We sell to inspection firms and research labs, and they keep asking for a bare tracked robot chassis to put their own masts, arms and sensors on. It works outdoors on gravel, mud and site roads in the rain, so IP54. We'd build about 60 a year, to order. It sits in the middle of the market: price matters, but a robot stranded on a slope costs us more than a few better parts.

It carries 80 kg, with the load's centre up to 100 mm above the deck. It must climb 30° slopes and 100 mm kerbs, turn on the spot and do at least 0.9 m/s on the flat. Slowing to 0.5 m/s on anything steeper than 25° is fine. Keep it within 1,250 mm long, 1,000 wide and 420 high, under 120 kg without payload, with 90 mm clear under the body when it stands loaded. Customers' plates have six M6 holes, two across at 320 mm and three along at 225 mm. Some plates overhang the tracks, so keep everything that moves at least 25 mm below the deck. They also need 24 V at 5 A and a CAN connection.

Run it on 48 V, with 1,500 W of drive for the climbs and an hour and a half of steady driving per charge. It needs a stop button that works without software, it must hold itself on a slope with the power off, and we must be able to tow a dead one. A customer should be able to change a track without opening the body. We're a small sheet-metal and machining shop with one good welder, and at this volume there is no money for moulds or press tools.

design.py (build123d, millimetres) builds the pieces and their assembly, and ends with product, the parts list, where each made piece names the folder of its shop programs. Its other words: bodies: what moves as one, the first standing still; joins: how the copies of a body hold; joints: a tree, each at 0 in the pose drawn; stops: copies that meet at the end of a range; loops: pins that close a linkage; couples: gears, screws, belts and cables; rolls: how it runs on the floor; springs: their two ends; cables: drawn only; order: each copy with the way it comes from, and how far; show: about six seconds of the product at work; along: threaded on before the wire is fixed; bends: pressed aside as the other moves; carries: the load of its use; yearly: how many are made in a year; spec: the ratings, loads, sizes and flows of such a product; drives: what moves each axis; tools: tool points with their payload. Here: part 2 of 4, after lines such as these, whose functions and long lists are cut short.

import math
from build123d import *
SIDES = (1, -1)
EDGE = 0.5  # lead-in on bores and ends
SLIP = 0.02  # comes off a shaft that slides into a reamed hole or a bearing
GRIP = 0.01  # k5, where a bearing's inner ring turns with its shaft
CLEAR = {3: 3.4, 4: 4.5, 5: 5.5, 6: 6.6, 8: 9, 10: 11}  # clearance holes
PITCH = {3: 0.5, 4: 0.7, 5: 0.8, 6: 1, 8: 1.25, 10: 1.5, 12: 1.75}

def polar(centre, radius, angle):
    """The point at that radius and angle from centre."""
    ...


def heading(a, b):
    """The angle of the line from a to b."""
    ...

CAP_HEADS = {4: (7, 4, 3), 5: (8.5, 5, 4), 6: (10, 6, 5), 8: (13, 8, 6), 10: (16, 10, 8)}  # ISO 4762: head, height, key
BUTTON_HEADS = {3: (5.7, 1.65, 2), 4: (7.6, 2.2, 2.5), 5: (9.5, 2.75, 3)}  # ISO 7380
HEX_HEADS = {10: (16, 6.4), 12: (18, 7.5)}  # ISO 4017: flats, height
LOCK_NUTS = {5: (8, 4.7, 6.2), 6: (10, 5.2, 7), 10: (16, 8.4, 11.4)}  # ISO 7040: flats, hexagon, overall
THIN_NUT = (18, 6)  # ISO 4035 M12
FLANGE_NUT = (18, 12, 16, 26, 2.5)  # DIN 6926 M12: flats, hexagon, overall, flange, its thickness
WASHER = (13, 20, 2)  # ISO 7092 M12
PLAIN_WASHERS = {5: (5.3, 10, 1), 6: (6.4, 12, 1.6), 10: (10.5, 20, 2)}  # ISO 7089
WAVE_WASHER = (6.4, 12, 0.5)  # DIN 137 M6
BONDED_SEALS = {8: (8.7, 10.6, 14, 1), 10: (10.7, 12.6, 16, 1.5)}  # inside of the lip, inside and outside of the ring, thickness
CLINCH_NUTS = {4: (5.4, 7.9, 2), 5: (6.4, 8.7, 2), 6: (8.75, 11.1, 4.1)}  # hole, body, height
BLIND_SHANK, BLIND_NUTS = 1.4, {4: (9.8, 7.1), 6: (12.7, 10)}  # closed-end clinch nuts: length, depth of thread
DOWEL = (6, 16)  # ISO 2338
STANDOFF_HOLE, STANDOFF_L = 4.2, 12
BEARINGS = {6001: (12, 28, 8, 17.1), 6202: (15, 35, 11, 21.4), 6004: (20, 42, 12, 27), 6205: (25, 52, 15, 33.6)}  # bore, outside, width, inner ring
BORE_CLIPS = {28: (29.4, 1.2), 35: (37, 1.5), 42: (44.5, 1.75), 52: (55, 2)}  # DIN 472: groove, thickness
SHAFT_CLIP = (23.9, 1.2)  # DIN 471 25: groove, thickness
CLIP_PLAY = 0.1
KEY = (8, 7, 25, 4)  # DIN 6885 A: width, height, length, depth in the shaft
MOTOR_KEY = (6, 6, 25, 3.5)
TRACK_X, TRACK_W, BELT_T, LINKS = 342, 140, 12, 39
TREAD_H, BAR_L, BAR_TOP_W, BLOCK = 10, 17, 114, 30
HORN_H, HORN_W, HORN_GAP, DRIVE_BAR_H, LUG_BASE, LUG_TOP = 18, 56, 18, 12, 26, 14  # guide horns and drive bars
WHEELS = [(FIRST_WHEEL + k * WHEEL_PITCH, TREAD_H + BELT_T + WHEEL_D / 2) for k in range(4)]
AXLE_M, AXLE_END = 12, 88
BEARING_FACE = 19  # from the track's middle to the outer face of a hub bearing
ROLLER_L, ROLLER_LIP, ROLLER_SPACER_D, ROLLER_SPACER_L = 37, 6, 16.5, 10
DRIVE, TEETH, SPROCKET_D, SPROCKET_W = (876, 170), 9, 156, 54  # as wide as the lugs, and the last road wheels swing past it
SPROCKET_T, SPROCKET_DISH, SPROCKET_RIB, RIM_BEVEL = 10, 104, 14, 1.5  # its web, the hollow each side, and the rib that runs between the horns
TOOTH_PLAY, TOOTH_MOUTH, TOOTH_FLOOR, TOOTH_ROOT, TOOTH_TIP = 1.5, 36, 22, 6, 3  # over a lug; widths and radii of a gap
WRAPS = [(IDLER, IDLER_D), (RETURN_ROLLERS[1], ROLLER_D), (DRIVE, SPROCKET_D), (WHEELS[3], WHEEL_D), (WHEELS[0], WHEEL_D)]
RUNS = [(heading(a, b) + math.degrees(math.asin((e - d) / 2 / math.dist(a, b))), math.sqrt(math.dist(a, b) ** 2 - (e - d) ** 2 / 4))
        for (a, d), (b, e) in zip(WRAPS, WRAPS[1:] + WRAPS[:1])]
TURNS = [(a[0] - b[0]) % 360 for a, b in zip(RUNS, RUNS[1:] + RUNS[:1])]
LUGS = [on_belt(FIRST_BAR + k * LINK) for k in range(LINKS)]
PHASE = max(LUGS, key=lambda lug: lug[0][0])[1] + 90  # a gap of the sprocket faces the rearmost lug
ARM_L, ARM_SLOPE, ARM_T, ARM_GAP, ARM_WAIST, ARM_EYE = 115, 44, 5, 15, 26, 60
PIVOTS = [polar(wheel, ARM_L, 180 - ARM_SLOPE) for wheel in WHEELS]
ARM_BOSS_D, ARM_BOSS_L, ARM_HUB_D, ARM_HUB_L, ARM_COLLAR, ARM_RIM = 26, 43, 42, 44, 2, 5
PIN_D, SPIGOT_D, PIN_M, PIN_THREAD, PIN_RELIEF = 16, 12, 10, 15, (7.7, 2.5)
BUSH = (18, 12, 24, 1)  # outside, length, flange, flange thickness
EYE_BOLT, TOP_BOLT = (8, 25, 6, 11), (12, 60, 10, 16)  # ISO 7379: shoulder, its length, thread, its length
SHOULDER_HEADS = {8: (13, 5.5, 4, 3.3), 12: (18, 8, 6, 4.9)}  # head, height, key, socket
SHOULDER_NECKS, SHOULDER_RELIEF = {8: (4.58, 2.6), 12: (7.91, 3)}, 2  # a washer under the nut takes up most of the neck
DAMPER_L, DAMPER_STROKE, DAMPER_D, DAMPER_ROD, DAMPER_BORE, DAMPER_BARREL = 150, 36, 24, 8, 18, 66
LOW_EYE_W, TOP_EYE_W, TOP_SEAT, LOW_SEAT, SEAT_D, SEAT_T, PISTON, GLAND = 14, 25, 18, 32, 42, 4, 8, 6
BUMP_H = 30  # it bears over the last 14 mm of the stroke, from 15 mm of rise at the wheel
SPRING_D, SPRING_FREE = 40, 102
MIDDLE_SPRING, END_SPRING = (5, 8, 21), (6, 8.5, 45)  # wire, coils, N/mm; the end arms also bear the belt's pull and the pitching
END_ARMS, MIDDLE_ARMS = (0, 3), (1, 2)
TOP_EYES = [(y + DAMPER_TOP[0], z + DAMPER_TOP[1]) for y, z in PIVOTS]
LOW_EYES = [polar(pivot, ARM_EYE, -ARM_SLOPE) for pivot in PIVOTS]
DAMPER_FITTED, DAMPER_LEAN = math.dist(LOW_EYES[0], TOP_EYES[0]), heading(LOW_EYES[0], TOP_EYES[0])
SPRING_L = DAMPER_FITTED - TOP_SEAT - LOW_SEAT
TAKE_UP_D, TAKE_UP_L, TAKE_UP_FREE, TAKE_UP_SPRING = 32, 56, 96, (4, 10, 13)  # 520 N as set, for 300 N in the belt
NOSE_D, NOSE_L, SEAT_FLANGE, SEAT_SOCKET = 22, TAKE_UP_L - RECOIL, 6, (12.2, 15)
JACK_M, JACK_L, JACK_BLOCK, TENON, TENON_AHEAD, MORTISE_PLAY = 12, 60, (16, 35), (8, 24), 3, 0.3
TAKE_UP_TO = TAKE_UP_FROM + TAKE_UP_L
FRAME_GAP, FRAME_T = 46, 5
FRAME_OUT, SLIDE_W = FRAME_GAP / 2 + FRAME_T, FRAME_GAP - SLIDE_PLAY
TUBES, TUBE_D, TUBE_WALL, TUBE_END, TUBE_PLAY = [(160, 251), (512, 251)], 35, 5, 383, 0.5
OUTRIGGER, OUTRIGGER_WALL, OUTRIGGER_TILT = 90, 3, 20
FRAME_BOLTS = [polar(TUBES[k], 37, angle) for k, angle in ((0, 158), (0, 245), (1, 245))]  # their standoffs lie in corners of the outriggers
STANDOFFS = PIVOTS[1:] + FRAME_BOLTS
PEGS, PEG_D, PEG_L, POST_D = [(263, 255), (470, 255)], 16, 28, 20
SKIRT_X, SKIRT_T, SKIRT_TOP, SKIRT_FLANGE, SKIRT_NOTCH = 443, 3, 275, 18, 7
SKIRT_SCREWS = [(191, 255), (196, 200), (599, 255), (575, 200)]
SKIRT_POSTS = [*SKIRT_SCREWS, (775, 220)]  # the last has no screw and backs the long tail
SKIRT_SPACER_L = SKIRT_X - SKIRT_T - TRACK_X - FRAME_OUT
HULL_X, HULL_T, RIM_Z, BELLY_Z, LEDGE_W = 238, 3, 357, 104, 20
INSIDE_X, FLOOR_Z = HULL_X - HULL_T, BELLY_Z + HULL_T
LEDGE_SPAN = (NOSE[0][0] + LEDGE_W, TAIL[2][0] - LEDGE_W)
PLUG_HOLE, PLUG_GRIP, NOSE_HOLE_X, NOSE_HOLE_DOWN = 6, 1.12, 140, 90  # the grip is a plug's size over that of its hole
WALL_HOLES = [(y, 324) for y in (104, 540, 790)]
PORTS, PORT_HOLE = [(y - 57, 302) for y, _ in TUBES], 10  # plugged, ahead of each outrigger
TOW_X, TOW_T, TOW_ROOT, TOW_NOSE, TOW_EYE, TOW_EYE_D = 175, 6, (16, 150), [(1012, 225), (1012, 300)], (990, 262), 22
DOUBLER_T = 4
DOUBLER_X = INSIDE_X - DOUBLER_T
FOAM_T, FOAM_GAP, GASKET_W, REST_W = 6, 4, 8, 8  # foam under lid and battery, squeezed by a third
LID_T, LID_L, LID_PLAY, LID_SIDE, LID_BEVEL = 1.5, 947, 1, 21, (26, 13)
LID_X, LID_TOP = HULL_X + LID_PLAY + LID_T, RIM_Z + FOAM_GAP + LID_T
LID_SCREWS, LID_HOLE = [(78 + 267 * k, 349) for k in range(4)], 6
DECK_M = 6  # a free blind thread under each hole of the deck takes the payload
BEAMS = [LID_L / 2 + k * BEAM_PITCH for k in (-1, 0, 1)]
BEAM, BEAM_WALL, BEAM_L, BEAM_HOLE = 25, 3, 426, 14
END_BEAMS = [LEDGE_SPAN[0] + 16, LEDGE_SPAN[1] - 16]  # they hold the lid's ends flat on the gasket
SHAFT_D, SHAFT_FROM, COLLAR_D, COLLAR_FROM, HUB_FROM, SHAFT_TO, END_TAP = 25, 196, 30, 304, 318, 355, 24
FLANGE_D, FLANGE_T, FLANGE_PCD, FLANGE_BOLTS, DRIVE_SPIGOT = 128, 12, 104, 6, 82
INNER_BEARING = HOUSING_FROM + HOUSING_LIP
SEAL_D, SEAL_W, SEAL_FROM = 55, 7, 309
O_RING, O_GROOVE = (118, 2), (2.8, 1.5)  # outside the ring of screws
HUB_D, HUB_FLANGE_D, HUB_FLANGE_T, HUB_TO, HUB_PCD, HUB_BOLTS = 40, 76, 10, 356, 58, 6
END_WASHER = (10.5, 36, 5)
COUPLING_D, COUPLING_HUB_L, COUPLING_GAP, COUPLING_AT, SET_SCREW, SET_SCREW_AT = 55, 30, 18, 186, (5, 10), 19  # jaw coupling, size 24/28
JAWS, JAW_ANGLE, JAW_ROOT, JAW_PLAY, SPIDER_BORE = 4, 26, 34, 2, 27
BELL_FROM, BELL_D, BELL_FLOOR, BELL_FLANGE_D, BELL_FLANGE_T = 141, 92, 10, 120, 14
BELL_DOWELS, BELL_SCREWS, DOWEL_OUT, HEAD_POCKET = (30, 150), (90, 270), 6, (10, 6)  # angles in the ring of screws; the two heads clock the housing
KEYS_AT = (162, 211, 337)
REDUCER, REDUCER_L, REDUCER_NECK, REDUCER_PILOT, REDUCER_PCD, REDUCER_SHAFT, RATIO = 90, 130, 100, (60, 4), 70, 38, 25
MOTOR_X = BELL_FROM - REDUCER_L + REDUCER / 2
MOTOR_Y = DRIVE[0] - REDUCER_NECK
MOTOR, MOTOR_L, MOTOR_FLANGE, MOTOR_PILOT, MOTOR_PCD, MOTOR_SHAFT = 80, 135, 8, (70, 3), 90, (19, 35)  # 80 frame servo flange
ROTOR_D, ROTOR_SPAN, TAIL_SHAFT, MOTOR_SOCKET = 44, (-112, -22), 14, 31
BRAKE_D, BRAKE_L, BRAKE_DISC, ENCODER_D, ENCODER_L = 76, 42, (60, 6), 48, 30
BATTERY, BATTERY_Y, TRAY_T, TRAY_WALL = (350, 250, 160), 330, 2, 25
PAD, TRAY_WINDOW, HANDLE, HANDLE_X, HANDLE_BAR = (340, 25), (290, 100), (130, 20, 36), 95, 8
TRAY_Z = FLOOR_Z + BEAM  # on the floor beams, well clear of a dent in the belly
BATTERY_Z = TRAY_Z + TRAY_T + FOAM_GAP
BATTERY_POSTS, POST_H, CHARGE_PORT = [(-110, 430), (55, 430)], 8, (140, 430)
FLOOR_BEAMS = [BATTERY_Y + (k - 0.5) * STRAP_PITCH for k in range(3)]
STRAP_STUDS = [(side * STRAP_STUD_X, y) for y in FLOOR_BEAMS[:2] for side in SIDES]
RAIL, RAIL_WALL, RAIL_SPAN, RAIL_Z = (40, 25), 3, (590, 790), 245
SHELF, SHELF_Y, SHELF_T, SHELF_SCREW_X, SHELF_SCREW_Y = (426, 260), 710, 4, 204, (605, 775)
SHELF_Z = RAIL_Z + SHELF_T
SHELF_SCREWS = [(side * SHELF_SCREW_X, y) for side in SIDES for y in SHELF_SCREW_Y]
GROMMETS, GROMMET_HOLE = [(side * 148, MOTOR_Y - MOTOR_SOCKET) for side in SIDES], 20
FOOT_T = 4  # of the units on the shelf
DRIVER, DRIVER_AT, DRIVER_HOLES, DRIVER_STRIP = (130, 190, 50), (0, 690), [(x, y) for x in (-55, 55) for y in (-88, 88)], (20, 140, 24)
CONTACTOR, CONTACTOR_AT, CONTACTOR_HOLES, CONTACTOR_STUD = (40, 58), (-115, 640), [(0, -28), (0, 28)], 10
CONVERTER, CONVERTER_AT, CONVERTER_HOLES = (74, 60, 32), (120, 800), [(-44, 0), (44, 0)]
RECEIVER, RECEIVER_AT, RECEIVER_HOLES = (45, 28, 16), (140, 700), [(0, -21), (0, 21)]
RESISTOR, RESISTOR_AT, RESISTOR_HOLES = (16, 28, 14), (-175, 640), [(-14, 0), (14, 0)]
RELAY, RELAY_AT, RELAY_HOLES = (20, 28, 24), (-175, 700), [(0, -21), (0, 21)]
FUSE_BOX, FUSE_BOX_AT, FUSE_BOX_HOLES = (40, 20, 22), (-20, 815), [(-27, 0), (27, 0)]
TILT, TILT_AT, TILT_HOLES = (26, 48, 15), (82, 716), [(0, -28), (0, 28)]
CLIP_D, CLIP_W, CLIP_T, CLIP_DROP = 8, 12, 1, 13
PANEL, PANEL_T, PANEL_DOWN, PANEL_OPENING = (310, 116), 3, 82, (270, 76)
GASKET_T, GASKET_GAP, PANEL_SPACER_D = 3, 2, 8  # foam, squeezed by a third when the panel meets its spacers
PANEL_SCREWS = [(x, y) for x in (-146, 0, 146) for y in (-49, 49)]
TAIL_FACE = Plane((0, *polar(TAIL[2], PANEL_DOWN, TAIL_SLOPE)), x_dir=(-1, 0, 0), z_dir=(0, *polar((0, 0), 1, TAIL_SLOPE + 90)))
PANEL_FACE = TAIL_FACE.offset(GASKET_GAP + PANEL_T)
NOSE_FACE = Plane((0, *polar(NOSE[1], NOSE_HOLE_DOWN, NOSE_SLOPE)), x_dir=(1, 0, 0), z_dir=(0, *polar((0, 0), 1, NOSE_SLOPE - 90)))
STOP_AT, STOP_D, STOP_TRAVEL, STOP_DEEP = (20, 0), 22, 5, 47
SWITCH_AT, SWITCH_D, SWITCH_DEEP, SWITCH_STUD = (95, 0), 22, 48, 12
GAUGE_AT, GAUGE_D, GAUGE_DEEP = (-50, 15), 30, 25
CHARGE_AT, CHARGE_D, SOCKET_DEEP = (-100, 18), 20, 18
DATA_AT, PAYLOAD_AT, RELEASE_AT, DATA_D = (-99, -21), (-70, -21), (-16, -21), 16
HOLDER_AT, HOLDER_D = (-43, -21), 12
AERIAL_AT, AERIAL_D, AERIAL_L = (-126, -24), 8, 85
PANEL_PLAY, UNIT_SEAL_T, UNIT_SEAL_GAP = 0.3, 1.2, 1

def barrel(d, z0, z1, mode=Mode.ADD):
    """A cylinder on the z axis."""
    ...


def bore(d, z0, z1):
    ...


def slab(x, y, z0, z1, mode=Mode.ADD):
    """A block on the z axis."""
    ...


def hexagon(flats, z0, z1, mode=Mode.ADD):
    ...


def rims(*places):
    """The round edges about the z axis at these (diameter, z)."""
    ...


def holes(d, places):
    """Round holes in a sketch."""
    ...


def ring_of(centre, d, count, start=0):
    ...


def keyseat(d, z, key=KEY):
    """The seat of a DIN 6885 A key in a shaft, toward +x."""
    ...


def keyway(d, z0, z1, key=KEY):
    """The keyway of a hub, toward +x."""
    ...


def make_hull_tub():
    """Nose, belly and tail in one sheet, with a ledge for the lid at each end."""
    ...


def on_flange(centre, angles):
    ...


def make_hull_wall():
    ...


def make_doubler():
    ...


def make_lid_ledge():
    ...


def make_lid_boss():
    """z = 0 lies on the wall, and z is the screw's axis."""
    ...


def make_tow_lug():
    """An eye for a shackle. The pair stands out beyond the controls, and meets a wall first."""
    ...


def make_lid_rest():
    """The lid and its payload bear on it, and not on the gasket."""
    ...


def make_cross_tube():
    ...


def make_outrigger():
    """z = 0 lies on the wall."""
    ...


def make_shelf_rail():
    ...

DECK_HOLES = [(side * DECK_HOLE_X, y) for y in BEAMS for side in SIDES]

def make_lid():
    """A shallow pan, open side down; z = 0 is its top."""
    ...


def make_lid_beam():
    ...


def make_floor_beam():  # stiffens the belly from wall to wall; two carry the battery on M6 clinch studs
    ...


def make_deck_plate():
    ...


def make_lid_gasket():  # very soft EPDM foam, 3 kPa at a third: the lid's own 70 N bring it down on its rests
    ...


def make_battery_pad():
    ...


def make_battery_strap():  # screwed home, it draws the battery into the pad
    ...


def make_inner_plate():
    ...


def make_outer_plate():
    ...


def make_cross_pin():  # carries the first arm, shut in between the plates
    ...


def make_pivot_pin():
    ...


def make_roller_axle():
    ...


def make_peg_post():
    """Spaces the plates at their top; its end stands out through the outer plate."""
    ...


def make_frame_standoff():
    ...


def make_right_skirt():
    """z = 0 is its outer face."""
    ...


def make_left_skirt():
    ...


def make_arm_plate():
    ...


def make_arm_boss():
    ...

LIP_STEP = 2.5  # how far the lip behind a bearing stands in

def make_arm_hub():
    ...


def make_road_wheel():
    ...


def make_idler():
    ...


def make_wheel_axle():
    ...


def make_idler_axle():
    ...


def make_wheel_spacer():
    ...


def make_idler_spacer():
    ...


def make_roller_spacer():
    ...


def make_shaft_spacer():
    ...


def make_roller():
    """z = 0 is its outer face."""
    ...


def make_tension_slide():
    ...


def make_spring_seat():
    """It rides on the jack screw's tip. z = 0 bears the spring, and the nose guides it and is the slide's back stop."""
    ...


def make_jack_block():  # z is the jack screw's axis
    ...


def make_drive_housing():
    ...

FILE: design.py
def make_reducer_bell():
    flange = DOUBLER_X - BELL_FLANGE_T
    with BuildPart() as bell:
        barrel(BELL_D, BELL_FROM, DOUBLER_X)
        barrel(BELL_FLANGE_D, flange, DOUBLER_X)
        bore(DRIVE_SPIGOT, BELL_FROM + BELL_FLOOR, DOUBLER_X)
        bore(REDUCER_PILOT[0], BELL_FROM, DOUBLER_X)
        chamfer(rims((BELL_D, BELL_FROM), (REDUCER_PILOT[0], BELL_FROM), (DRIVE_SPIGOT, DOUBLER_X), (BELL_FLANGE_D, DOUBLER_X)), EDGE)
        with PolarLocations(FLANGE_PCD / 2, FLANGE_BOLTS):
            bore(8, flange, DOUBLER_X)  # M8
        with Locations(*on_flange((0, 0), BELL_DOWELS)):
            bore(DOWEL[0], flange, DOUBLER_X)
        with Locations(*on_flange((0, 0), BELL_SCREWS)):
            bore(5, flange, DOUBLER_X)  # M5
        with PolarLocations(REDUCER_PCD / 2, 4, 45):
            bore(CLEAR[6], BELL_FROM, BELL_FROM + BELL_FLOOR)
    return bell.part


END_DRILL = END_TAP + 3 * PITCH[10]
CLIP_AT = INNER_BEARING - SHAFT_CLIP[1]


def make_drive_shaft():
    with BuildPart() as shaft:
        barrel(SHAFT_D - SLIP, SHAFT_FROM, SHAFT_TO)
        barrel(SHAFT_D + GRIP, INNER_BEARING, COLLAR_FROM)
        barrel(COLLAR_D, COLLAR_FROM, HUB_FROM)
        chamfer(rims((SHAFT_D - SLIP, SHAFT_FROM), (SHAFT_D - SLIP, SHAFT_TO), (COLLAR_D, HUB_FROM)), 0.8)
        bore(SHAFT_D, CLIP_AT - CLIP_PLAY, INNER_BEARING)
        barrel(SHAFT_CLIP[0], CLIP_AT - CLIP_PLAY, INNER_BEARING)
        bore(10, SHAFT_TO - END_TAP, SHAFT_TO)  # M10
        bore(10 - PITCH[10], SHAFT_TO - END_DRILL, SHAFT_TO)
        for z in KEYS_AT[1:]:
            keyseat(SHAFT_D, z)
    return shaft.part


SPROCKET_FROM = TRACK_X - SPROCKET_T / 2


def make_sprocket_hub():
    with BuildPart() as hub:
        barrel(HUB_D - 2 * SLIP, HUB_FROM, HUB_TO)
        barrel(HUB_FLANGE_D, SPROCKET_FROM - HUB_FLANGE_T, SPROCKET_FROM)
        bore(SHAFT_D, HUB_FROM, HUB_TO)
        chamfer(rims((HUB_D - 2 * SLIP, HUB_FROM), (HUB_D - 2 * SLIP, HUB_TO), (SHAFT_D, HUB_FROM), (SHAFT_D, HUB_TO)), EDGE)
        keyway(SHAFT_D, HUB_FROM, HUB_TO)
        with PolarLocations(HUB_PCD / 2, HUB_BOLTS, 30):
            bore(8, SPROCKET_FROM - HUB_FLANGE_T, SPROCKET_FROM)  # M8
    return hub.part


def make_end_washer():
    return ring(*END_WASHER)


def sprocket_outline(lug_h):
    """The teeth that take lugs of that height; all gaps have the same flanks."""
    tip, mouth = SPROCKET_D / 2, TOOTH_MOUTH / 2
    flank = (TOOTH_MOUTH - TOOTH_FLOOR) / 2 / (HORN_H + TOOTH_PLAY)
    root, floor = tip - lug_h - TOOTH_PLAY, mouth - flank * (lug_h + TOOTH_PLAY)
    with BuildSketch() as outline:
        Circle(tip)
        with PolarLocations(0, TEETH):
            Polygon((root, -floor), (tip, -mouth), (tip, mouth), (root, floor), align=None, mode=Mode.SUBTRACT)
        fillet(outline.vertices().filter_by(lambda v: math.hypot(v.X, v.Y) < tip - 1), TOOTH_ROOT)
        fillet(outline.vertices().filter_by(lambda v: math.hypot(v.X, v.Y) > tip - 0.01), TOOTH_TIP)
    return outline.sketch


def turn_sprocket():
    """Hollows, pilot and the bevels of the rim."""
    tip, half = SPROCKET_D / 2, SPROCKET_W / 2
    bore(HUB_D, -half, half)
    for way in SIDES:
        bore(SPROCKET_DISH, way * SPROCKET_T / 2, way * half)
        with BuildSketch(Plane.XZ) as bevel:
            Polygon((tip + 1, way * (half - RIM_BEVEL - 1)), (tip + 1, way * (half + 1)), (tip - RIM_BEVEL - 1, way * (half + 1)), align=None)
        revolve(bevel.sketch, Axis.Z, mode=Mode.SUBTRACT)
    chamfer(rims((HUB_D, SPROCKET_T / 2), (HUB_D, -SPROCKET_T / 2)), EDGE)


def sprocket_blank():
    with BuildPart() as blank:
        barrel(SPROCKET_D, -SPROCKET_W / 2, SPROCKET_W / 2)
        turn_sprocket()
    return blank.part


def make_sprocket():
    """A drum: the belt lies on its rim, and its teeth drive bars and horns over their whole width."""
    with BuildPart() as sprocket:
        extrude(sprocket_outline(DRIVE_BAR_H), amount=SPROCKET_RIB / 2, both=True)
        for way in SIDES:
            extrude(Pos(0, 0, way * SPROCKET_RIB / 2) * sprocket_outline(HORN_H), amount=way * (SPROCKET_W - SPROCKET_RIB) / 2)
        turn_sprocket()
        with PolarLocations(HUB_PCD / 2, HUB_BOLTS, 30):
            Hole(CLEAR[8] / 2)
    return sprocket.part


# ---------------------------------------------------------------- bought: track and dampers

def belt_face(offset):
    """What the belt encloses, offset outward from its inner face."""
    with BuildSketch() as face:
        with BuildLine():
            for k, (way, _) in enumerate(RUNS):
                (start, d), (end, e) = WRAPS[k], WRAPS[(k + 1) % len(WRAPS)]
                Line(polar(start, d / 2 + offset, way + 90), polar(end, e / 2 + offset, way + 90))
                ThreePointArc(*[polar(end, e / 2 + offset, way + 90 - TURNS[k] * part) for part in (0, 0.5, 1)])
        make_face()
    return face.sketch


def track_link():
    """The lugs of one pitch: x along the belt, y outward from its inner face."""
    top, root = BELT_T + TREAD_H, BELT_T / 2
    with BuildPart() as link:
        with BuildSketch(Plane.YZ):
            Polygon((root, -TRACK_W / 2), (BELT_T, -TRACK_W / 2), (top, -BAR_TOP_W / 2), (top, BAR_TOP_W / 2), (BELT_T, TRACK_W / 2), (root, TRACK_W / 2), align=None)
        extrude(amount=BAR_L / 2, both=True)
        with Locations((0, (top + root) / 2, 0)):
            Box(BLOCK, top - root, BLOCK)
        with BuildSketch():
            Polygon((-LUG_TOP / 2, -HORN_H), (LUG_TOP / 2, -HORN_H), (LUG_BASE / 2, 0), (LUG_BASE / 2, 1), (-LUG_BASE / 2, 1), (-LUG_BASE / 2, 0), align=None)
        extrude(amount=HORN_W / 2, both=True)
        with Locations((0, -HORN_H, 0)):
            Box(LUG_BASE, 2 * (HORN_H - DRIVE_BAR_H), HORN_GAP, mode=Mode.SUBTRACT)
    return link.part


def make_track():
    link = track_link()
    with BuildPart() as track:
        extrude(belt_face(BELT_T) - belt_face(0), amount=TRACK_W / 2, both=True)
        with Locations(*[Location(at, way) for at, way in LUGS]):
            add(link)
        extrude(belt_face(BELT_T + TREAD_H), amount=TRACK_W, both=True, mode=Mode.INTERSECT)  # the bars bend with the belt
    return track.part


def make_damper_body():  # z = 0 is the top eye
    inside = DAMPER_BARREL - GLAND
    with BuildPart() as body:
        Cylinder(12, LOW_EYE_W, rotation=(0, 90, 0))
        Cylinder(9, TOP_EYE_W, rotation=(0, 90, 0))
        barrel(DAMPER_D, -DAMPER_BARREL, -9)
        barrel(SEAT_D, -TOP_SEAT, SEAT_T - TOP_SEAT)
        bore(DAMPER_BORE, -inside, DAMPER_STROKE + PISTON - inside)
        bore(DAMPER_ROD + 0.1, -DAMPER_BARREL, -inside)
        Cylinder(TOP_BOLT[0] / 2 + 0.02, TOP_EYE_W, rotation=(0, 90, 0), mode=Mode.SUBTRACT)
    return body.part


def make_damper_rod():  # z = 0 is the lower eye
    piston = DAMPER_L - DAMPER_BARREL + GLAND
    with BuildPart() as rod:
        Cylinder(10, LOW_EYE_W, rotation=(0, 90, 0))
        barrel(12, 6, LOW_SEAT)
        barrel(SEAT_D, LOW_SEAT - SEAT_T, LOW_SEAT)
        barrel(DAMPER_ROD, LOW_SEAT, piston)
        barrel(DAMPER_BORE - 0.1, piston, piston + PISTON)
        Cylinder(EYE_BOLT[0] / 2 + 0.03, LOW_EYE_W, rotation=(0, 90, 0), mode=Mode.SUBTRACT)
    return rod.part


def ring(inside, outside, length):
    with BuildPart() as part:
        barrel(outside, 0, length)
        bore(inside, 0, length)
    return part.part


def coil_spring(d, length, wire, coils, _rate):
    coil = Helix(length / coils, length, (d - wire) / 2)
    with BuildPart() as spring:
        with BuildSketch(Plane(coil @ 0, z_dir=coil % 0)):
            Circle(wire / 2)
        sweep(path=coil, is_frenet=True)
        slab(2 * d, 2 * d, 0, length, Mode.INTERSECT)  # the ends are ground
    return spring.part


def make_damper_spring():
    return coil_spring(SPRING_D, SPRING_L, *MIDDLE_SPRING)


def make_end_damper_spring():
    return coil_spring(SPRING_D, SPRING_L, *END_SPRING)


def make_tension_spring():
    return coil_spring(TAKE_UP_D, TAKE_UP_L, *TAKE_UP_SPRING)


def make_bump_stop():
    return ring(DAMPER_ROD, DAMPER_D - 2, BUMP_H)


# ---------------------------------------------------------------- bought: geared motor

def jaws(start):
    """The section of one hub's jaws."""
    with BuildSketch() as section:
        with PolarLocations(0, JAWS, start):
            Polygon((0, 0), polar((0, 0), COUPLING_D, -JAW_ANGLE / 2), polar((0, 0), COUPLING_D, JAW_ANGLE / 2), align=None)
        Circle(COUPLING_D / 2, mode=Mode.INTERSECT)
        Circle(JAW_ROOT / 2, mode=Mode.SUBTRACT)
    return section.sketch


def make_coupling_hub():
    """z = 0 is the middle of the coupling; the set screw lies opposite the key."""
    face = COUPLING_GAP / 2
    with BuildPart() as hub:
        barrel(COUPLING_D, face, face + COUPLING_HUB_L)
        bore(SHAFT_D, face, face + COUPLING_HUB_L)
        chamfer(rims(*[(d, face + COUPLING_HUB_L) for d in (COUPLING_D, SHAFT_D)]), EDGE)
        keyway(SHAFT_D, face, face + COUPLING_HUB_L)
        extrude(Plane.XY.offset(face) * jaws(90 / JAWS), amount=JAW_PLAY - COUPLING_GAP)
        with Locations(Plane((0, 0, SET_SCREW_AT), z_dir=(-1, 0, 0))):
            bore(SET_SCREW[0], 0, COUPLING_D)
    return hub.part


def make_coupling_spider():
    """Its pips keep the hubs' faces off it."""
    half = COUPLING_GAP / 2
    with BuildPart() as spider:
        barrel(COUPLING_D, JAW_PLAY - half, half - JAW_PLAY)
        bore(SPIDER_BORE, -half, half)
        for way in SIDES:
            extrude(jaws(way * 90 / JAWS), amount=half, both=True, mode=Mode.SUBTRACT)
        with PolarLocations((COUPLING_D + JAW_ROOT) / 4, JAWS):
            barrel(4, -half, half)
    return spider.part


BEVEL_AT = REDUCER / 2 - REDUCER_L
INPUT_D, INPUT_SPAN = 36, (7, 60)


def make_reducer_case():
    """z = 0 is the output face; the motor comes from -x."""
    with BuildPart() as case:
        slab(REDUCER, REDUCER, -REDUCER_L, REDUCER - REDUCER_L)
        chamfer(case.edges().filter_by(Axis.Z), 5)
        barrel(REDUCER, REDUCER - REDUCER_L, 0)
        barrel(REDUCER_PILOT[0] - 2 * SLIP, 0, REDUCER_PILOT[1])
        with BuildSketch(Plane.YZ.offset(-REDUCER_NECK)):
            with Locations((0, BEVEL_AT)):
                RectangleRounded(MOTOR, MOTOR, 6)
        extrude(amount=REDUCER_NECK - REDUCER / 2)
        bore(35.1, -20, REDUCER_PILOT[1])
        bore(76, -REDUCER_L + 8, -20)
        with PolarLocations(REDUCER_PCD / 2, 4, 45):
            bore(6, -15, 0)
        with Locations(Plane((-REDUCER_NECK, 0, BEVEL_AT), x_dir=(0, 1, 0), z_dir=(1, 0, 0))):
            bore(MOTOR_PILOT[0], 0, MOTOR_PILOT[1] + 1)
            bore(30, 0, REDUCER_NECK)
            bore(INPUT_D + 0.1, INPUT_SPAN[0] - 0.1, INPUT_SPAN[1] + 0.1)
            with PolarLocations(MOTOR_PCD / 2, 4, 45):
                bore(6, 0, 16)
    return case.part


def make_reducer_output():
    with BuildPart() as output:
        barrel(SHAFT_D - SLIP, 0, REDUCER_SHAFT)
        barrel(35, -21, REDUCER_PILOT[1] + 1)
        barrel(70, -50, -20.1)  # planet carrier
        barrel(20, BEVEL_AT - 25, -50)
        chamfer(rims((SHAFT_D - SLIP, REDUCER_SHAFT)), 0.8)
        keyseat(SHAFT_D, KEYS_AT[0] - BELL_FROM)
    return output.part


def make_reducer_input():
    """z = 0 is the motor's face."""
    with BuildPart() as hub:
        barrel(INPUT_D, *INPUT_SPAN)
        barrel(20, INPUT_SPAN[1], REDUCER_NECK - 11)
        bore(MOTOR_SHAFT[0], 0, MOTOR_SHAFT[1] + 2)
        keyway(MOTOR_SHAFT[0], 0, MOTOR_SHAFT[1] + 2, MOTOR_KEY)
    return hub.part


def make_motor_stator():
    """z = 0 is the flange; the socket is toward +x."""
    with BuildPart() as stator:
        with BuildSketch():
            RectangleRounded(MOTOR, MOTOR, 6)
        extrude(amount=-MOTOR_L)
        with PolarLocations(MOTOR_PCD / 2, 4, 45):
            bore(CLEAR[6], -MOTOR_FLANGE, 0)
        with GridLocations(MOTOR - 6, MOTOR - 6, 2, 2):
            slab(23, 23, -MOTOR_L, -MOTOR_FLANGE, Mode.SUBTRACT)
        barrel(MOTOR_PILOT[0] - 2 * SLIP, 0, MOTOR_PILOT[1])
        with Locations((MOTOR / 2, 0, -MOTOR_SOCKET)):
            Cylinder(9, 12, rotation=(0, 90, 0))
        bore(ROTOR_D + 1, ROTOR_SPAN[0] - 0.1, ROTOR_SPAN[1] + 0.1)
        bore(MOTOR_SHAFT[0] + 0.05, ROTOR_SPAN[1], MOTOR_PILOT[1])
        bore(TAIL_SHAFT + 0.05, -MOTOR_L, ROTOR_SPAN[0])
    return stator.part


MOTOR_KEY_AT = 20
ENCODER_AT = -MOTOR_L - BRAKE_L


def make_motor_rotor():
    with BuildPart() as rotor:
        barrel(ROTOR_D, *ROTOR_SPAN)
        barrel(MOTOR_SHAFT[0] - SLIP, ROTOR_SPAN[1], MOTOR_SHAFT[1])
        barrel(TAIL_SHAFT, ENCODER_AT - 18, ROTOR_SPAN[0])
        chamfer(rims((MOTOR_SHAFT[0] - SLIP, MOTOR_SHAFT[1])), 0.8)
        keyseat(MOTOR_SHAFT[0], MOTOR_KEY_AT, MOTOR_KEY)
    return rotor.part


def make_brake_coil():
    with BuildPart() as coil:
        barrel(BRAKE_D, -BRAKE_L, 0)
        chamfer(rims((BRAKE_D, -BRAKE_L)), 2)
        bore(BRAKE_DISC[0] + 2, -BRAKE_DISC[1] - 0.4, 0)
        bore(25, -BRAKE_L, 0)
    return coil.part


def make_brake_disc():
    with BuildPart() as disc:
        barrel(BRAKE_DISC[0], -BRAKE_DISC[1] - 0.2, -0.2)
        barrel(24, -18, -0.2)
        bore(TAIL_SHAFT, -18, 0)
    return disc.part


def make_encoder_case():
    with BuildPart() as case:
        barrel(ENCODER_D, -ENCODER_L, 0)
        fillet(rims((ENCODER_D, -ENCODER_L)), 3)
        bore(ENCODER_D - 6, 6 - ENCODER_L, 0)
    return case.part


def make_encoder_disc():
    with BuildPart() as disc:
        barrel(ENCODER_D - 10, -14, -13)
        barrel(20, -14, -6)
        bore(TAIL_SHAFT, -14, 0)
    return disc.part


# ---------------------------------------------------------------- bought: electrics

def make_battery():
    with BuildPart() as battery:
        slab(BATTERY[0], BATTERY[1], 0, BATTERY[2])
        fillet(battery.edges(), 5)
        with Locations(*[(x, y - BATTERY_Y) for x, y in BATTERY_POSTS]):
            barrel(20, BATTERY[2], BATTERY[2] + POST_H)
            bore(6, BATTERY[2] + POST_H - 14, BATTERY[2] + POST_H)
        with Locations((CHARGE_PORT[0], CHARGE_PORT[1] - BATTERY_Y)):
            slab(24, 20, BATTERY[2], BATTERY[2] + 14)
        with GridLocations(2 * HANDLE_X, 0, 2, 1):  # carrying handles
            slab(*HANDLE[:2], BATTERY[2], BATTERY[2] + HANDLE[2])
            slab(HANDLE[0] - 2 * HANDLE_BAR, HANDLE[1], BATTERY[2], BATTERY[2] + HANDLE[2] - HANDLE_BAR, Mode.SUBTRACT)
    return battery.part


FUSE_TAB, FUSE_L = 3, 45


def make_fuse():
    """A terminal fuse in its holder; the lead leaves toward -x."""
    with BuildPart() as fuse:
        barrel(20, 0, FUSE_TAB)
        with Locations((-FUSE_L / 2, 0, 0)):
            slab(FUSE_L, 20, 0, FUSE_TAB)
        with Locations((12 - FUSE_L, 0, 0)):
            slab(24, 24, 0, 20)
        Hole(CLEAR[6] / 2)
    return fuse.part


def make_cable_lug():
    """The lead leaves toward +y."""
    with BuildPart() as lug:
        barrel(16, 0, FUSE_TAB)
        with Locations((0, 10, 0)):
            slab(10, 20, 0, FUSE_TAB)
        with Locations((0, 20, 5)):
            Cylinder(5, 14, rotation=(90, 0, 0))
        Hole(CLEAR[6] / 2)
    return lug.part


def feet(places):
    """The foot plate of a unit on the shelf, between its two screws."""
    with BuildSketch() as foot:
        SlotCenterToCenter(math.dist(*places), 12, rotation=heading(*places))
        holes(CLEAR[4], places)
    return foot.sketch


def make_motor_driver():
    width, length, height = DRIVER
    with BuildPart() as driver:
        with BuildSketch():
            RectangleRounded(width, length, 4)
            holes(CLEAR[4], DRIVER_HOLES)
        extrude(amount=FOOT_T)
        slab(width - 2 * DRIVER_STRIP[0], length - 30, 0, height)
        with GridLocations(width - DRIVER_STRIP[0], 0, 2, 1):  # shrouded power terminals
            slab(DRIVER_STRIP[0], DRIVER_STRIP[1], 0, DRIVER_STRIP[2])
        with GridLocations(10, 0, 8, 1):
            slab(5, length, height - 8, height, Mode.SUBTRACT)
        with Locations((0, 15 - length / 2, 0)):
            with GridLocations(28, 0, 3, 1):  # two encoder sockets and the bus
                slab(20, 8, 20, 32)
    return driver.part


def make_contactor():
    d, height = CONTACTOR
    with BuildPart() as contactor:
        extrude(feet(CONTACTOR_HOLES), amount=FOOT_T)
        barrel(d, 0, height)
        chamfer(rims((d, height)), 2)
        with GridLocations(2 * CONTACTOR_STUD, 0, 2, 1):
            barrel(12, height, height + 12)
    return contactor.part


def make_converter():
    with BuildPart() as converter:
        extrude(feet(CONVERTER_HOLES), amount=FOOT_T)
        slab(CONVERTER[0], CONVERTER[1], 0, CONVERTER[2])
        with GridLocations(8, 0, 8, 1):
            slab(4, CONVERTER[1], CONVERTER[2] - 6, CONVERTER[2], Mode.SUBTRACT)
    return converter.part


def small_unit(size, places):
    with BuildPart() as unit:
        slab(size[0], size[1], 0, size[2])
        chamfer(unit.edges().group_by(Axis.Z)[-1], 2)
        extrude(feet(places), amount=FOOT_T)
    return unit.part


def make_receiver():
    return small_unit(RECEIVER, RECEIVER_HOLES)


def make_precharge_resistor():
    return small_unit(RESISTOR, RESISTOR_HOLES)


def make_precharge_relay():
    return small_unit(RELAY, RELAY_HOLES)


def make_converter_fuse():
    return small_unit(FUSE_BOX, FUSE_BOX_HOLES)


def make_tilt_sensor():
    return small_unit(TILT, TILT_HOLES)


def make_stop_body():
    with BuildPart() as body:
        barrel(29.5, 0, 11)
        barrel(STOP_D, -13, 0)
        bore(18.2, 10.2 - STOP_TRAVEL, 11)
    return body.part


def make_stop_head():
    with BuildPart() as head:
        barrel(40, 20, 39)
        fillet(rims((40, 39)), 9)
        barrel(18, 10.2, 20)
    return head.part


def make_stop_contacts():
    with BuildPart() as contacts:
        slab(29.5, 29.5, -19, -13)
        with GridLocations(10, 0, 2, 1):
            slab(9.7, 38, -STOP_DEEP, -19)
    return contacts.part


def make_switch_body():
    """It comes through the panel from behind."""
    with BuildPart() as body:
        barrel(SWITCH_D, -PANEL_T, 12)
        slab(46, 46, 12 - SWITCH_DEEP, -PANEL_T)
        with GridLocations(2 * SWITCH_STUD, 0, 2, 1):
            barrel(14, -SWITCH_DEEP, 12 - SWITCH_DEEP)
        bore(12.1, 0, 12)
        bore(16.2, 0, 3.1)
    return body.part


def make_switch_knob():
    """Its cam is caught inside the switch."""
    with BuildPart() as knob:
        barrel(12, 0, 13)
        barrel(16, 0, 3)
        barrel(20, 12.2, 18)
        with BuildSketch(Plane.XY.offset(18)):
            SlotOverall(20, 8, rotation=90)
        extrude(amount=14)
    return knob.part


def panel_socket(d, flange, height, deep):
    """A round unit that goes into the panel from the front."""
    with BuildPart() as socket:
        barrel(flange, 0, height)
        barrel(d, -deep, 0)
        chamfer(rims((flange, height)), 1)
        bore(d - 4, 1, height)
    return socket.part


def make_battery_gauge():
    return panel_socket(GAUGE_D, 37, 3, GAUGE_DEEP)


def make_charge_socket():
    return panel_socket(CHARGE_D, 26, 10, SOCKET_DEEP)


def make_m12_socket():  # IEC 61076-2
    return panel_socket(DATA_D, 20, 4, SOCKET_DEEP)


def make_payload_fuse():
    return panel_socket(HOLDER_D, 16, 8, SOCKET_DEEP)


def make_aerial():
    with BuildPart() as aerial:
        barrel(AERIAL_D, -SOCKET_DEEP, 0)
        barrel(13, 0, 26)
        with Locations(Plane((0, 0, 20), x_dir=(1, 0, 0), z_dir=(0, 1, 0))):
            barrel(9, 0, AERIAL_L - 4.5)
        with Locations((0, AERIAL_L - 4.5, 20)):
            Sphere(4.5)
    return aerial.part


PANEL_NUT_H = 4


def make_panel_nut(d):
    with BuildPart() as nut:
        hexagon(d + 5, 0, PANEL_NUT_H)
        bore(d, 0, PANEL_NUT_H)
    return nut.part


def make_unit_seal(d):
    return ring(d, d + 4, UNIT_SEAL_T)


def make_cable_clip():
    """z = 0 lies on the wall; the loop hangs toward -y."""
    with BuildPart() as clip:
        with BuildSketch(Plane.YZ):
            with Locations((-CLIP_DROP, CLIP_D / 2 + CLIP_T)):
                Circle(CLIP_D / 2 + CLIP_T)
            with Locations((-CLIP_DROP, 0)):
                Rectangle(CLIP_DROP + CLIP_W / 2, 2 * CLIP_T, align=Align.MIN)
            holes(CLIP_D, [(-CLIP_DROP, CLIP_D / 2 + CLIP_T)])
        extrude(amount=CLIP_W / 2, both=True)
        Hole(CLEAR[5] / 2)
    return clip.part


def make_grommet():
    with BuildPart() as grommet:
        barrel(GROMMET_HOLE, 0, SHELF_T)
        barrel(GROMMET_HOLE + 2.4, -2, 0)
        barrel(GROMMET_HOLE + 5, SHELF_T, SHELF_T + 2)
        bore(12, -2, SHELF_T + 2)
    return grommet.part


def make_blanking_plug(hole):
    d = hole * PLUG_GRIP
    with BuildPart() as plug:
        barrel(d + 1.3, 0, 0.8)
        barrel(d, -HULL_T, 0)
        barrel(d + 0.2, -HULL_T - 2, -HULL_T)
        chamfer(rims((d + 0.2, -HULL_T - 2)), 1.2)
    return plug.part


# ---------------------------------------------------------------- bought: bearings, seals and fasteners

RING_EDGE, BALL_ROW = 0.4, 2.5


def make_inner_ring(number):
    inside, _, width, middle = BEARINGS[number]
    with BuildPart() as part:
        barrel(middle, 0, width)
        barrel(middle + BALL_ROW, 0.3 * width, 0.7 * width)  # the row of balls
        bore(inside, 0, width)
        chamfer(rims((inside, 0), (inside, width)), RING_EDGE)
    return part.part


def make_outer_ring(number):
    _, outside, width, middle = BEARINGS[number]
    with BuildPart() as part:
        barrel(outside, 0, width)
        bore(middle + 0.06, 0, width)
        bore(middle + BALL_ROW + 0.06, 0.3 * width - 0.03, 0.7 * width + 0.03)
        chamfer(rims((outside, 0), (outside, width)), RING_EDGE)
    return part.part


def circlip(inside, outside, thickness):
    with BuildPart() as clip:
        barrel(outside, 0, thickness)
        bore(inside, 0, thickness)
        with Locations((0, -outside / 2, 0)):
            slab(outside / 6, outside / 2, 0, thickness, Mode.SUBTRACT)
    return clip.part


def make_bore_clip(seat):
    groove, thickness = BORE_CLIPS[seat]
    return circlip(seat - 2 * LIP_STEP + 1, groove, thickness)


def make_shaft_clip():
    return circlip(SHAFT_CLIP[0], SHAFT_CLIP[0] + 6, SHAFT_CLIP[1])


def make_shaft_seal():
    with BuildPart() as seal:
        barrel(SEAL_D, 0, SEAL_W)
        bore(SEAL_D - 5, 0, SEAL_W - 2)
        barrel(COLLAR_D + 5, 1, SEAL_W)
        bore(COLLAR_D, 0, SEAL_W)
    return seal.part


def make_o_ring():
    with BuildPart() as o_ring:
        Torus(sum(O_RING) / 2, O_RING[1] / 2)
    return o_ring.part


def make_bush():
    outside, length, flange, thickness = BUSH
    with BuildPart() as bush:
        barrel(flange, 0, thickness)
        barrel(outside, thickness - length, 0)
        bore(PIN_D + 0.02, -length, thickness)
    return bush.part


def make_key(key):
    """It lies toward +x from x = 0."""
    with BuildPart() as part:
        with BuildSketch(Plane.YZ):
            SlotOverall(key[2], key[0], rotation=90)
        extrude(amount=key[1])
    return part.part

def make_cap_screw(d, length):
    head, height, key = CAP_HEADS[d]
    with BuildPart() as screw:
        barrel(head, 0, height)
        barrel(d, -length, 0)
        chamfer(rims((head, height), (d, -length)), EDGE)
        hexagon(key, 0.45 * height, height, Mode.SUBTRACT)
    return screw.part


def make_button_screw(d, length):
    head, height, key = BUTTON_HEADS[d]
    with BuildPart() as screw:
        with BuildSketch(Plane.XZ):
            with BuildLine():
                Polyline((0.7 * key, height), (0, height), (0, -length), (d / 2, -length), (d / 2, 0), (head / 2, 0), (head / 2, 0.15 * height))
                RadiusArc((head / 2, 0.15 * height), (0.7 * key, height), -0.6 * head)
            make_face()
        revolve(axis=Axis.Z)
        hexagon(key, 0.4 * height, height, Mode.SUBTRACT)
    return screw.part


def make_dowel():
    d, length = DOWEL
    with BuildPart() as dowel:
        barrel(d, 0, length)
        chamfer(rims((d, 0), (d, length)), 0.1 * d)
    return dowel.part


def make_set_screw():
    d, length = SET_SCREW
    with BuildPart() as screw:
        barrel(d, -length, 0)
        chamfer(rims((d, -length)), 0.1 * d)
        hexagon(d / 2, -0.5 * d, 0, Mode.SUBTRACT)
    return screw.part


def make_hex_bolt(d, length):
    flats, height = HEX_HEADS[d]
    with BuildPart() as bolt:
        hexagon(flats, 0, height)
        barrel(d, -length, 0)
        chamfer(rims((d, -length)), EDGE)
    return bolt.part


def make_shoulder_screw(shoulder, length, m, thread):
    """z = 0 is the end of the shoulder."""
    (head, height, key, socket), (neck, neck_l) = SHOULDER_HEADS[shoulder], SHOULDER_NECKS[shoulder]
    top = length + height
    with BuildPart() as bolt:
        barrel(head, length, top)
        chamfer(rims((head, top)), 0.04 * head)
        hexagon(key, top - socket, top, Mode.SUBTRACT)
        barrel(0.94 * shoulder, length - SHOULDER_RELIEF, length)
        barrel(shoulder, 0, length - SHOULDER_RELIEF)
        chamfer(rims((shoulder, 0)), 0.03 * shoulder)
        barrel(neck, -neck_l, 0)
        barrel(m, -thread, -neck_l)
        chamfer(rims((m, -thread)), 0.6 * PITCH[m])
    return bolt.part


def lock_nut(d, flats, body, height, flange=0, flange_t=0):
    with BuildPart() as nut:
        hexagon(flats, 0, body)
        barrel(0.94 * flats, body, height)
        fillet(rims((0.94 * flats, height)), 0.08 * flats)
        if flange:
            barrel(flange, 0, flange_t)
        bore(d, 0, height)
    return nut.part


def make_lock_nut(d):
    return lock_nut(d, *LOCK_NUTS[d])


def make_axle_nut():
    return lock_nut(AXLE_M, *FLANGE_NUT)


def make_jack_nut():
    with BuildPart() as nut:
        hexagon(THIN_NUT[0], 0, THIN_NUT[1])
        bore(JACK_M, 0, THIN_NUT[1])
    return nut.part


def make_washer(size):
    return ring(*size)


def make_clinch_nut(d):
    hole, body, height = CLINCH_NUTS[d]
    with BuildPart() as nut:
        barrel(body, 0, height)
        barrel(hole, -0.9, 0)
        bore(d, -0.9, height)
    return nut.part


def make_blind_nut(d):
    """A clinch nut with a closed end."""
    hole, body, height = CLINCH_NUTS[d]
    with BuildPart() as nut:
        barrel(body, 0, height)
        barrel(hole, -BLIND_SHANK, BLIND_NUTS[d][0])
        bore(d, -BLIND_SHANK, BLIND_NUTS[d][0] - 1)
    return nut.part


def make_bonded_ring(d):
    return ring(*BONDED_SEALS[d][1:])


def make_bonded_lip(d):
    """It stands proud of the steel ring on both sides until it is tightened."""
    inside, outside, _, t = BONDED_SEALS[d]
    r, w, proud = inside / 2, outside / 2 - 0.01, 0.15 * t
    a, b = r + (w - r) / 4, (r + w) / 2
    with BuildPart() as lip:
        with BuildSketch(Plane.XZ):
            Polygon((r, 0.3 * t), (a, -proud), (b, -proud), (w, 0), (w, t), (b, t + proud), (a, t + proud), (r, 0.7 * t), align=None)
        revolve(axis=Axis.Z)
    return lip.part


def make_panel_spacer():
    return ring(CLEAR[4], PANEL_SPACER_D, GASKET_GAP)


def make_clinch_stud(d, length):
    with BuildPart() as stud:
        barrel(d, 0, length)
        chamfer(rims((d, length)), EDGE)
    return stud.part


def make_board_standoff():
    return ring(3, STANDOFF_HOLE, STANDOFF_L)


SPACER_TAP = 14


def make_skirt_spacer():
    with BuildPart() as part:
        hexagon(8, 0, SKIRT_SPACER_L)
        bore(5, 0, SPACER_TAP)
        bore(5, SKIRT_SPACER_L - SPACER_TAP, SKIRT_SPACER_L)
    return part.part


# ---------------------------------------------------------------- places

def flat(x, at, turn=0):
    """For a piece drawn in side view: its z points to +x."""
    return Plane.YZ.location * Location((*at, x), (0, 0, turn))


def outward(side, x, at, turn=0):
    """x from the robot's middle on that side, z pointing outboard."""
    return Plane((side * x, *at), x_dir=(0, 1, 0), z_dir=(side, 0, 0)).location * Rot(0, 0, side * turn)


def inward(side, x, at):
    return outward(side, x, at) * Rot(180, 0, 0)


def on_axle(side, way, offset, at, turn=0):
    """offset from a track's middle, outboard (way 1) or inboard (-1), z pointing away from the middle."""
    return outward(side * way, way * TRACK_X + offset, at, turn)


def leaning(side, at):
    return Plane((side * TRACK_X, *at), x_dir=(1, 0, 0), z_dir=(0, *polar((0, 0), 1, DAMPER_LEAN))).location


def rearward(side, y, z):
    return Plane((side * TRACK_X, y, z), x_dir=(1, 0, 0), z_dir=(0, 1, 0)).location


def on_motor(side, z=0):
    return Plane((side * MOTOR_X, MOTOR_Y + z, DRIVE[1]), x_dir=(side, 0, 0), z_dir=(0, 1, 0)).location


def on_wall(side, at):
    """Inside the hull, y pointing up."""
    return Plane((side * INSIDE_X, *at), x_dir=(0, -side, 0), z_dir=(-side, 0, 0)).location


def hanging(y, z):
    """A channel across the hull, open side down."""
    return Plane((0, y, z), x_dir=(0, 1, 0), z_dir=(-1, 0, 0)).location


def on_coupling(side, way):
    """z pointing to the drive shaft (way 1) or to the gearbox (-1)."""
    return outward(side, COUPLING_AT, DRIVE, PHASE) * Rot(90 - 90 * way, 0, 0)


def on_panel(at, z=0):
    return PANEL_FACE.location * Pos(*at, z)


OVER = Rot(180, 0, 0)
HUB_BOLT_PLACES = ring_of(DRIVE, HUB_PCD, HUB_BOLTS, PHASE + 30)
JACK_HEAD = TAKE_UP_TO + SEAT_FLANGE - SEAT_SOCKET[1] + JACK_L
POST_TOP = BATTERY_Z + BATTERY[2] + POST_H
FOOT_Z = SHELF_Z + FOOT_T
HOUSING_BOLTS = ring_of(DRIVE, FLANGE_PCD, FLANGE_BOLTS)

if __name__ == "__main__":
    wall, doubler, ledge, cross_tube, outrigger, rail = make_hull_wall(), make_doubler(), make_lid_ledge(), make_cross_tube(), make_outrigger(), make_shelf_rail()
    beam, strap, inner_plate, outer_plate = make_lid_beam(), make_battery_strap(), make_inner_plate(), make_outer_plate()
    cross_pin, pivot_pin, roller_axle, peg_post, standoff = make_cross_pin(), make_pivot_pin(), make_roller_axle(), make_peg_post(), make_frame_standoff()
    arm_plate, arm_boss, arm_hub, road_wheel, wheel_axle = make_arm_plate(), make_arm_boss(), make_arm_hub(), make_road_wheel(), make_wheel_axle()
    idler, idler_axle, slide, jack_block, roller = make_idler(), make_idler_axle(), make_tension_slide(), make_jack_block(), make_roller()
    wheel_spacer, idler_spacer = make_wheel_spacer(), make_idler_spacer()
    roller_spacer, shaft_spacer, skirt_spacer = make_roller_spacer(), make_shaft_spacer(), make_skirt_spacer()
    housing, bell, shaft, hub, sprocket = make_drive_housing(), make_reducer_bell(), make_drive_shaft(), make_sprocket_hub(), make_sprocket()
    coupling_hub, spider, dowel, end_spring, tension_spring = make_coupling_hub(), make_coupling_spider(), make_dowel(), make_end_damper_spring(), make_tension_spring()
    spring_seat, lid_boss, tow_lug, floor_beam, pad, m12_socket = make_spring_seat(), make_lid_boss(), make_tow_lug(), make_floor_beam(), make_battery_pad(), make_m12_socket()
    track, damper_body, damper_rod, damper_spring, bump_stop = make_track(), make_damper_body(), make_damper_rod(), make_damper_spring(), make_bump_stop()
    reducer_case, reducer_output, reducer_input, stator, rotor = make_reducer_case(), make_reducer_output(), make_reducer_input(), make_motor_stator(), make_motor_rotor()
    brake_coil, brake_disc, encoder_case, encoder_disc = make_brake_coil(), make_brake_disc(), make_encoder_case(), make_encoder_disc()
    inner_rings, outer_rings = {n: make_inner_ring(n) for n in BEARINGS}, {n: make_outer_ring(n) for n in BEARINGS}
    bore_clips, lock_nuts = {d: make_bore_clip(d) for d in BORE_CLIPS}, {d: make_lock_nut(d) for d in LOCK_NUTS}
    washer, axle_nut, clinch_nut, blind_nuts = make_washer(WASHER), make_axle_nut(), make_clinch_nut(5), {d: make_blind_nut(d) for d in BLIND_NUTS}
    bonded_rings, bonded_lips = {d: make_bonded_ring(d) for d in BONDED_SEALS}, {d: make_bonded_lip(d) for d in BONDED_SEALS}
    plain_washers = {d: make_washer(size) for d, size in PLAIN_WASHERS.items()}
    eye_bolt, top_bolt, wave_washer, clip_seal = make_shoulder_screw(*EYE_BOLT), make_shoulder_screw(*TOP_BOLT), make_washer(WAVE_WASHER), make_unit_seal(5)
    caps = {size: make_cap_screw(*size) for size in ((4, 8), (5, 10), (5, 16), (6, 12), (6, 20), (8, 20), (8, 35), (10, 20))}
    buttons = {size: make_button_screw(*size) for size in ((3, 6), (4, 12), (5, 10), (5, 16))}
    shaft_clip, seal, o_ring, bush, key, motor_key = make_shaft_clip(), make_shaft_seal(), make_o_ring(), make_bush(), make_key(KEY), make_key(MOTOR_KEY)
    bolt, jack_screw, jack_nut, end_washer = make_hex_bolt(10, 25), make_hex_bolt(JACK_M, JACK_L), make_jack_nut(), make_end_washer()
    port_plug, floor_stud, skirt_stud, board_standoff = make_blanking_plug(PORT_HOLE), make_clinch_stud(6, 16), make_clinch_stud(5, 16), make_board_standoff()
    cable_clip, grommet, plug, set_screw, panel_spacer, rest = make_cable_clip(), make_grommet(), make_blanking_plug(PLUG_HOLE), make_set_screw(), make_panel_spacer(), make_lid_rest()

    assembly = Compound(children=[
        Location() * make_hull_tub(),  # Hull tub-1
        *[flat(s * (HULL_X - HULL_T / 2), (0, 0)) * wall for s in SIDES],  # Hull wall
        *[flat(s * (INSIDE_X - DOUBLER_T / 2), (0, 0)) * doubler for s in SIDES],  # Doubler
        *[Pos(s * (INSIDE_X - LEDGE_W / 2), sum(LEDGE_SPAN) / 2, RIM_Z - HULL_T / 2) * ledge for s in SIDES],  # Lid ledge
        *[Pos(s * (INSIDE_X - LEDGE_W + REST_W / 2), sum(LEDGE_SPAN) / 2, RIM_Z + FOAM_GAP / 2) * rest for s in SIDES],  # Lid rest
        *[flat(0, at) * cross_tube for at in TUBES],  # Cross tube
        *[outward(s, HULL_X, at, OUTRIGGER_TILT + 90 * (s < 0)) * outrigger for s in SIDES for at in TUBES],  # Outrigger
        *[Plane((s * INSIDE_X, sum(RAIL_SPAN) / 2, RAIL_Z), x_dir=(-s, 0, 0), z_dir=(0, -s, 0)).location * rail for s in SIDES],  # Shelf rail
        *[on_wall(s, at) * lid_boss for s in SIDES for at in LID_SCREWS],  # Lid boss
        *[hanging(y, TRAY_Z) * floor_beam for y in FLOOR_BEAMS],  # Floor beam
        *[flat(s * TOW_X, (0, 0)) * tow_lug for s in SIDES],  # Tow lug
        *[Pos(*at, RAIL_Z - RAIL_WALL) * OVER * clinch_nut for at in SHELF_SCREWS],  # Rail nut
        *[TAIL_FACE.location * Pos(*at, -HULL_T) * OVER * blind_nuts[4] for at in PANEL_SCREWS],  # Panel nut
        *[Pos(*at, TRAY_Z - BEAM_WALL) * floor_stud for at in STRAP_STUDS],  # Floor stud
        *[outward(s, HULL_X, WALL_HOLES[0]) * plug for s in SIDES],  # Wall plug
        *[outward(s, HULL_X, at) * port_plug for s in SIDES for at in PORTS],  # Port plug
        *[NOSE_FACE.location * Pos(s * NOSE_HOLE_X, 0) * plug for s in SIDES],  # Nose plug

        Pos(0, 0, LID_TOP) * make_lid(),  # Lid-1
        *[hanging(y, LID_TOP - LID_T) * beam for y in BEAMS + END_BEAMS],  # Lid beam
        *[Pos(*at, LID_TOP - LID_T) * OVER * blind_nuts[DECK_M] for at in DECK_HOLES],  # Deck nut
        Pos(0, 0, LID_TOP) * make_deck_plate(),  # Deck plate-1
        Pos(0, sum(LEDGE_SPAN) / 2, RIM_Z + FOAM_GAP / 2) * make_lid_gasket(),  # Lid gasket-1
        *[outward(s, HULL_X, at) * plain_washers[5] for s in SIDES for at in LID_SCREWS],  # Lid shim
        *[outward(s, LID_X, at) * buttons[5, 16] for s in SIDES for at in LID_SCREWS],  # Lid screw

        *[flat(s * TRACK_X, (0, 0)) * track for s in SIDES],  # Track
        *[flat(s * (TRACK_X - FRAME_OUT + FRAME_T / 2), (0, 0)) * inner_plate for s in SIDES],  # Inner plate
        *[flat(s * (TRACK_X + FRAME_OUT - FRAME_T / 2), (0, 0)) * outer_plate for s in SIDES],  # Outer plate
        *[outward(s, TRACK_X, PIVOTS[0]) * cross_pin for s in SIDES],  # Cross pin
        *[outward(s, TRACK_X, at) * pivot_pin for s in SIDES for at in PIVOTS[1:]],  # Pivot pin
        *[on_axle(s, 1, FRAME_OUT, at) * lock_nuts[PIN_M] for s in SIDES for at in PIVOTS[1:]],  # Pivot nut
        *[outward(s, HULL_X, at, OUTRIGGER_TILT) * standoff for s in SIDES for at in STANDOFFS],  # Frame standoff
        *[inward(s, DOUBLER_X, at) * bonded_rings[10] for s in SIDES for at in STANDOFFS],  # Frame seal ring
        *[inward(s, DOUBLER_X, at) * bonded_lips[10] for s in SIDES for at in STANDOFFS],  # Frame seal lip
        *[inward(s, DOUBLER_X - BONDED_SEALS[10][3], at) * bolt for s in SIDES for at in STANDOFFS],  # Standoff bolt
        *[outward(s, TRACK_X - FRAME_GAP / 2, at) * caps[10, 20] for s in SIDES for at in FRAME_BOLTS],  # Frame screw
        *[outward(s, TRACK_X, at) * peg_post for s in SIDES for at in PEGS],  # Peg post
        flat(SKIRT_X, (0, 0)) * make_right_skirt(),  # Right skirt-1
        flat(-SKIRT_X, (0, 0)) * make_left_skirt(),  # Left skirt-1
        *[on_axle(s, 1, FRAME_GAP / 2, at) * skirt_stud for s in SIDES for at in SKIRT_POSTS],  # Skirt stud
        *[on_axle(s, 1, FRAME_OUT, at) * skirt_spacer for s in SIDES for at in SKIRT_POSTS],  # Skirt spacer
        *[outward(s, SKIRT_X, at) * buttons[5, 10] for s in SIDES for at in SKIRT_SCREWS],  # Skirt screw

        *[flat(s * (TRACK_X + way * (ARM_GAP + ARM_T) / 2), at, -ARM_SLOPE) * arm_plate for s in SIDES for at in PIVOTS for way in SIDES],  # Arm plate
        *[outward(s, TRACK_X, at) * arm_boss for s in SIDES for at in PIVOTS],  # Arm boss
        *[outward(s, TRACK_X, at) * arm_hub for s in SIDES for at in WHEELS],  # Arm hub
        *[on_axle(s, way, ARM_BOSS_L / 2, at) * bush for s in SIDES for at in PIVOTS for way in SIDES],  # Arm bush
        *[on_axle(s, 1, -EYE_BOLT[1] / 2, at) * eye_bolt for s in SIDES for at in LOW_EYES],  # Eye bolt
        *[on_axle(s, -1, EYE_BOLT[1] / 2, at) * plain_washers[6] for s in SIDES for at in LOW_EYES],  # Eye washer
        *[on_axle(s, -1, EYE_BOLT[1] / 2 + PLAIN_WASHERS[6][2], at) * lock_nuts[6] for s in SIDES for at in LOW_EYES],  # Eye nut
        *[on_axle(s, -1, -FRAME_OUT, at) * top_bolt for s in SIDES for at in TOP_EYES],  # Damper bolt
        *[on_axle(s, -1, FRAME_OUT + k * WASHER[2], at) * washer for s in SIDES for k in range(2) for at in TOP_EYES],  # Head washer
        *[on_axle(s, 1, FRAME_OUT, at) * plain_washers[10] for s in SIDES for at in TOP_EYES],  # Damper washer
        *[on_axle(s, way, FRAME_GAP / 2 - ROLLER_SPACER_L, at) * roller_spacer for s in SIDES for way in SIDES for at in TOP_EYES],  # Damper spacer
        *[on_axle(s, 1, FRAME_OUT + PLAIN_WASHERS[10][2], at) * lock_nuts[10] for s in SIDES for at in TOP_EYES],  # Damper nut
        *[leaning(s, TOP_EYES[i]) * damper_body for s in SIDES for i in MIDDLE_ARMS],  # Damper body
        *[leaning(s, LOW_EYES[i]) * damper_rod for s in SIDES for i in MIDDLE_ARMS],  # Damper rod
        *[leaning(s, LOW_EYES[i]) * Pos(0, 0, LOW_SEAT) * damper_spring for s in SIDES for i in MIDDLE_ARMS],  # Damper spring
        *[leaning(s, LOW_EYES[i]) * Pos(0, 0, LOW_SEAT) * bump_stop for s in SIDES for i in MIDDLE_ARMS],  # Bump stop
        *[leaning(s, TOP_EYES[i]) * damper_body for s in SIDES for i in END_ARMS],  # End damper body
        *[leaning(s, LOW_EYES[i]) * damper_rod for s in SIDES for i in END_ARMS],  # End damper rod
        *[leaning(s, LOW_EYES[i]) * Pos(0, 0, LOW_SEAT) * end_spring for s in SIDES for i in END_ARMS],  # End damper spring
        *[leaning(s, LOW_EYES[i]) * Pos(0, 0, LOW_SEAT) * bump_stop for s in SIDES for i in END_ARMS],  # End bump stop
        *[on_axle(s, way, BEARING_FACE - BEARINGS[6202][2], at) * outer_rings[6202] for s in SIDES for at in WHEELS for way in SIDES],  # Wheel bearing outer
        *[on_axle(s, way, BEARING_FACE - BEARINGS[6202][2], at) * inner_rings[6202] for s in SIDES for at in WHEELS for way in SIDES],  # Wheel bearing inner
        *[on_axle(s, 1, BEARING_FACE, at) * bore_clips[35] for s in SIDES for at in WHEELS],  # Hub circlip
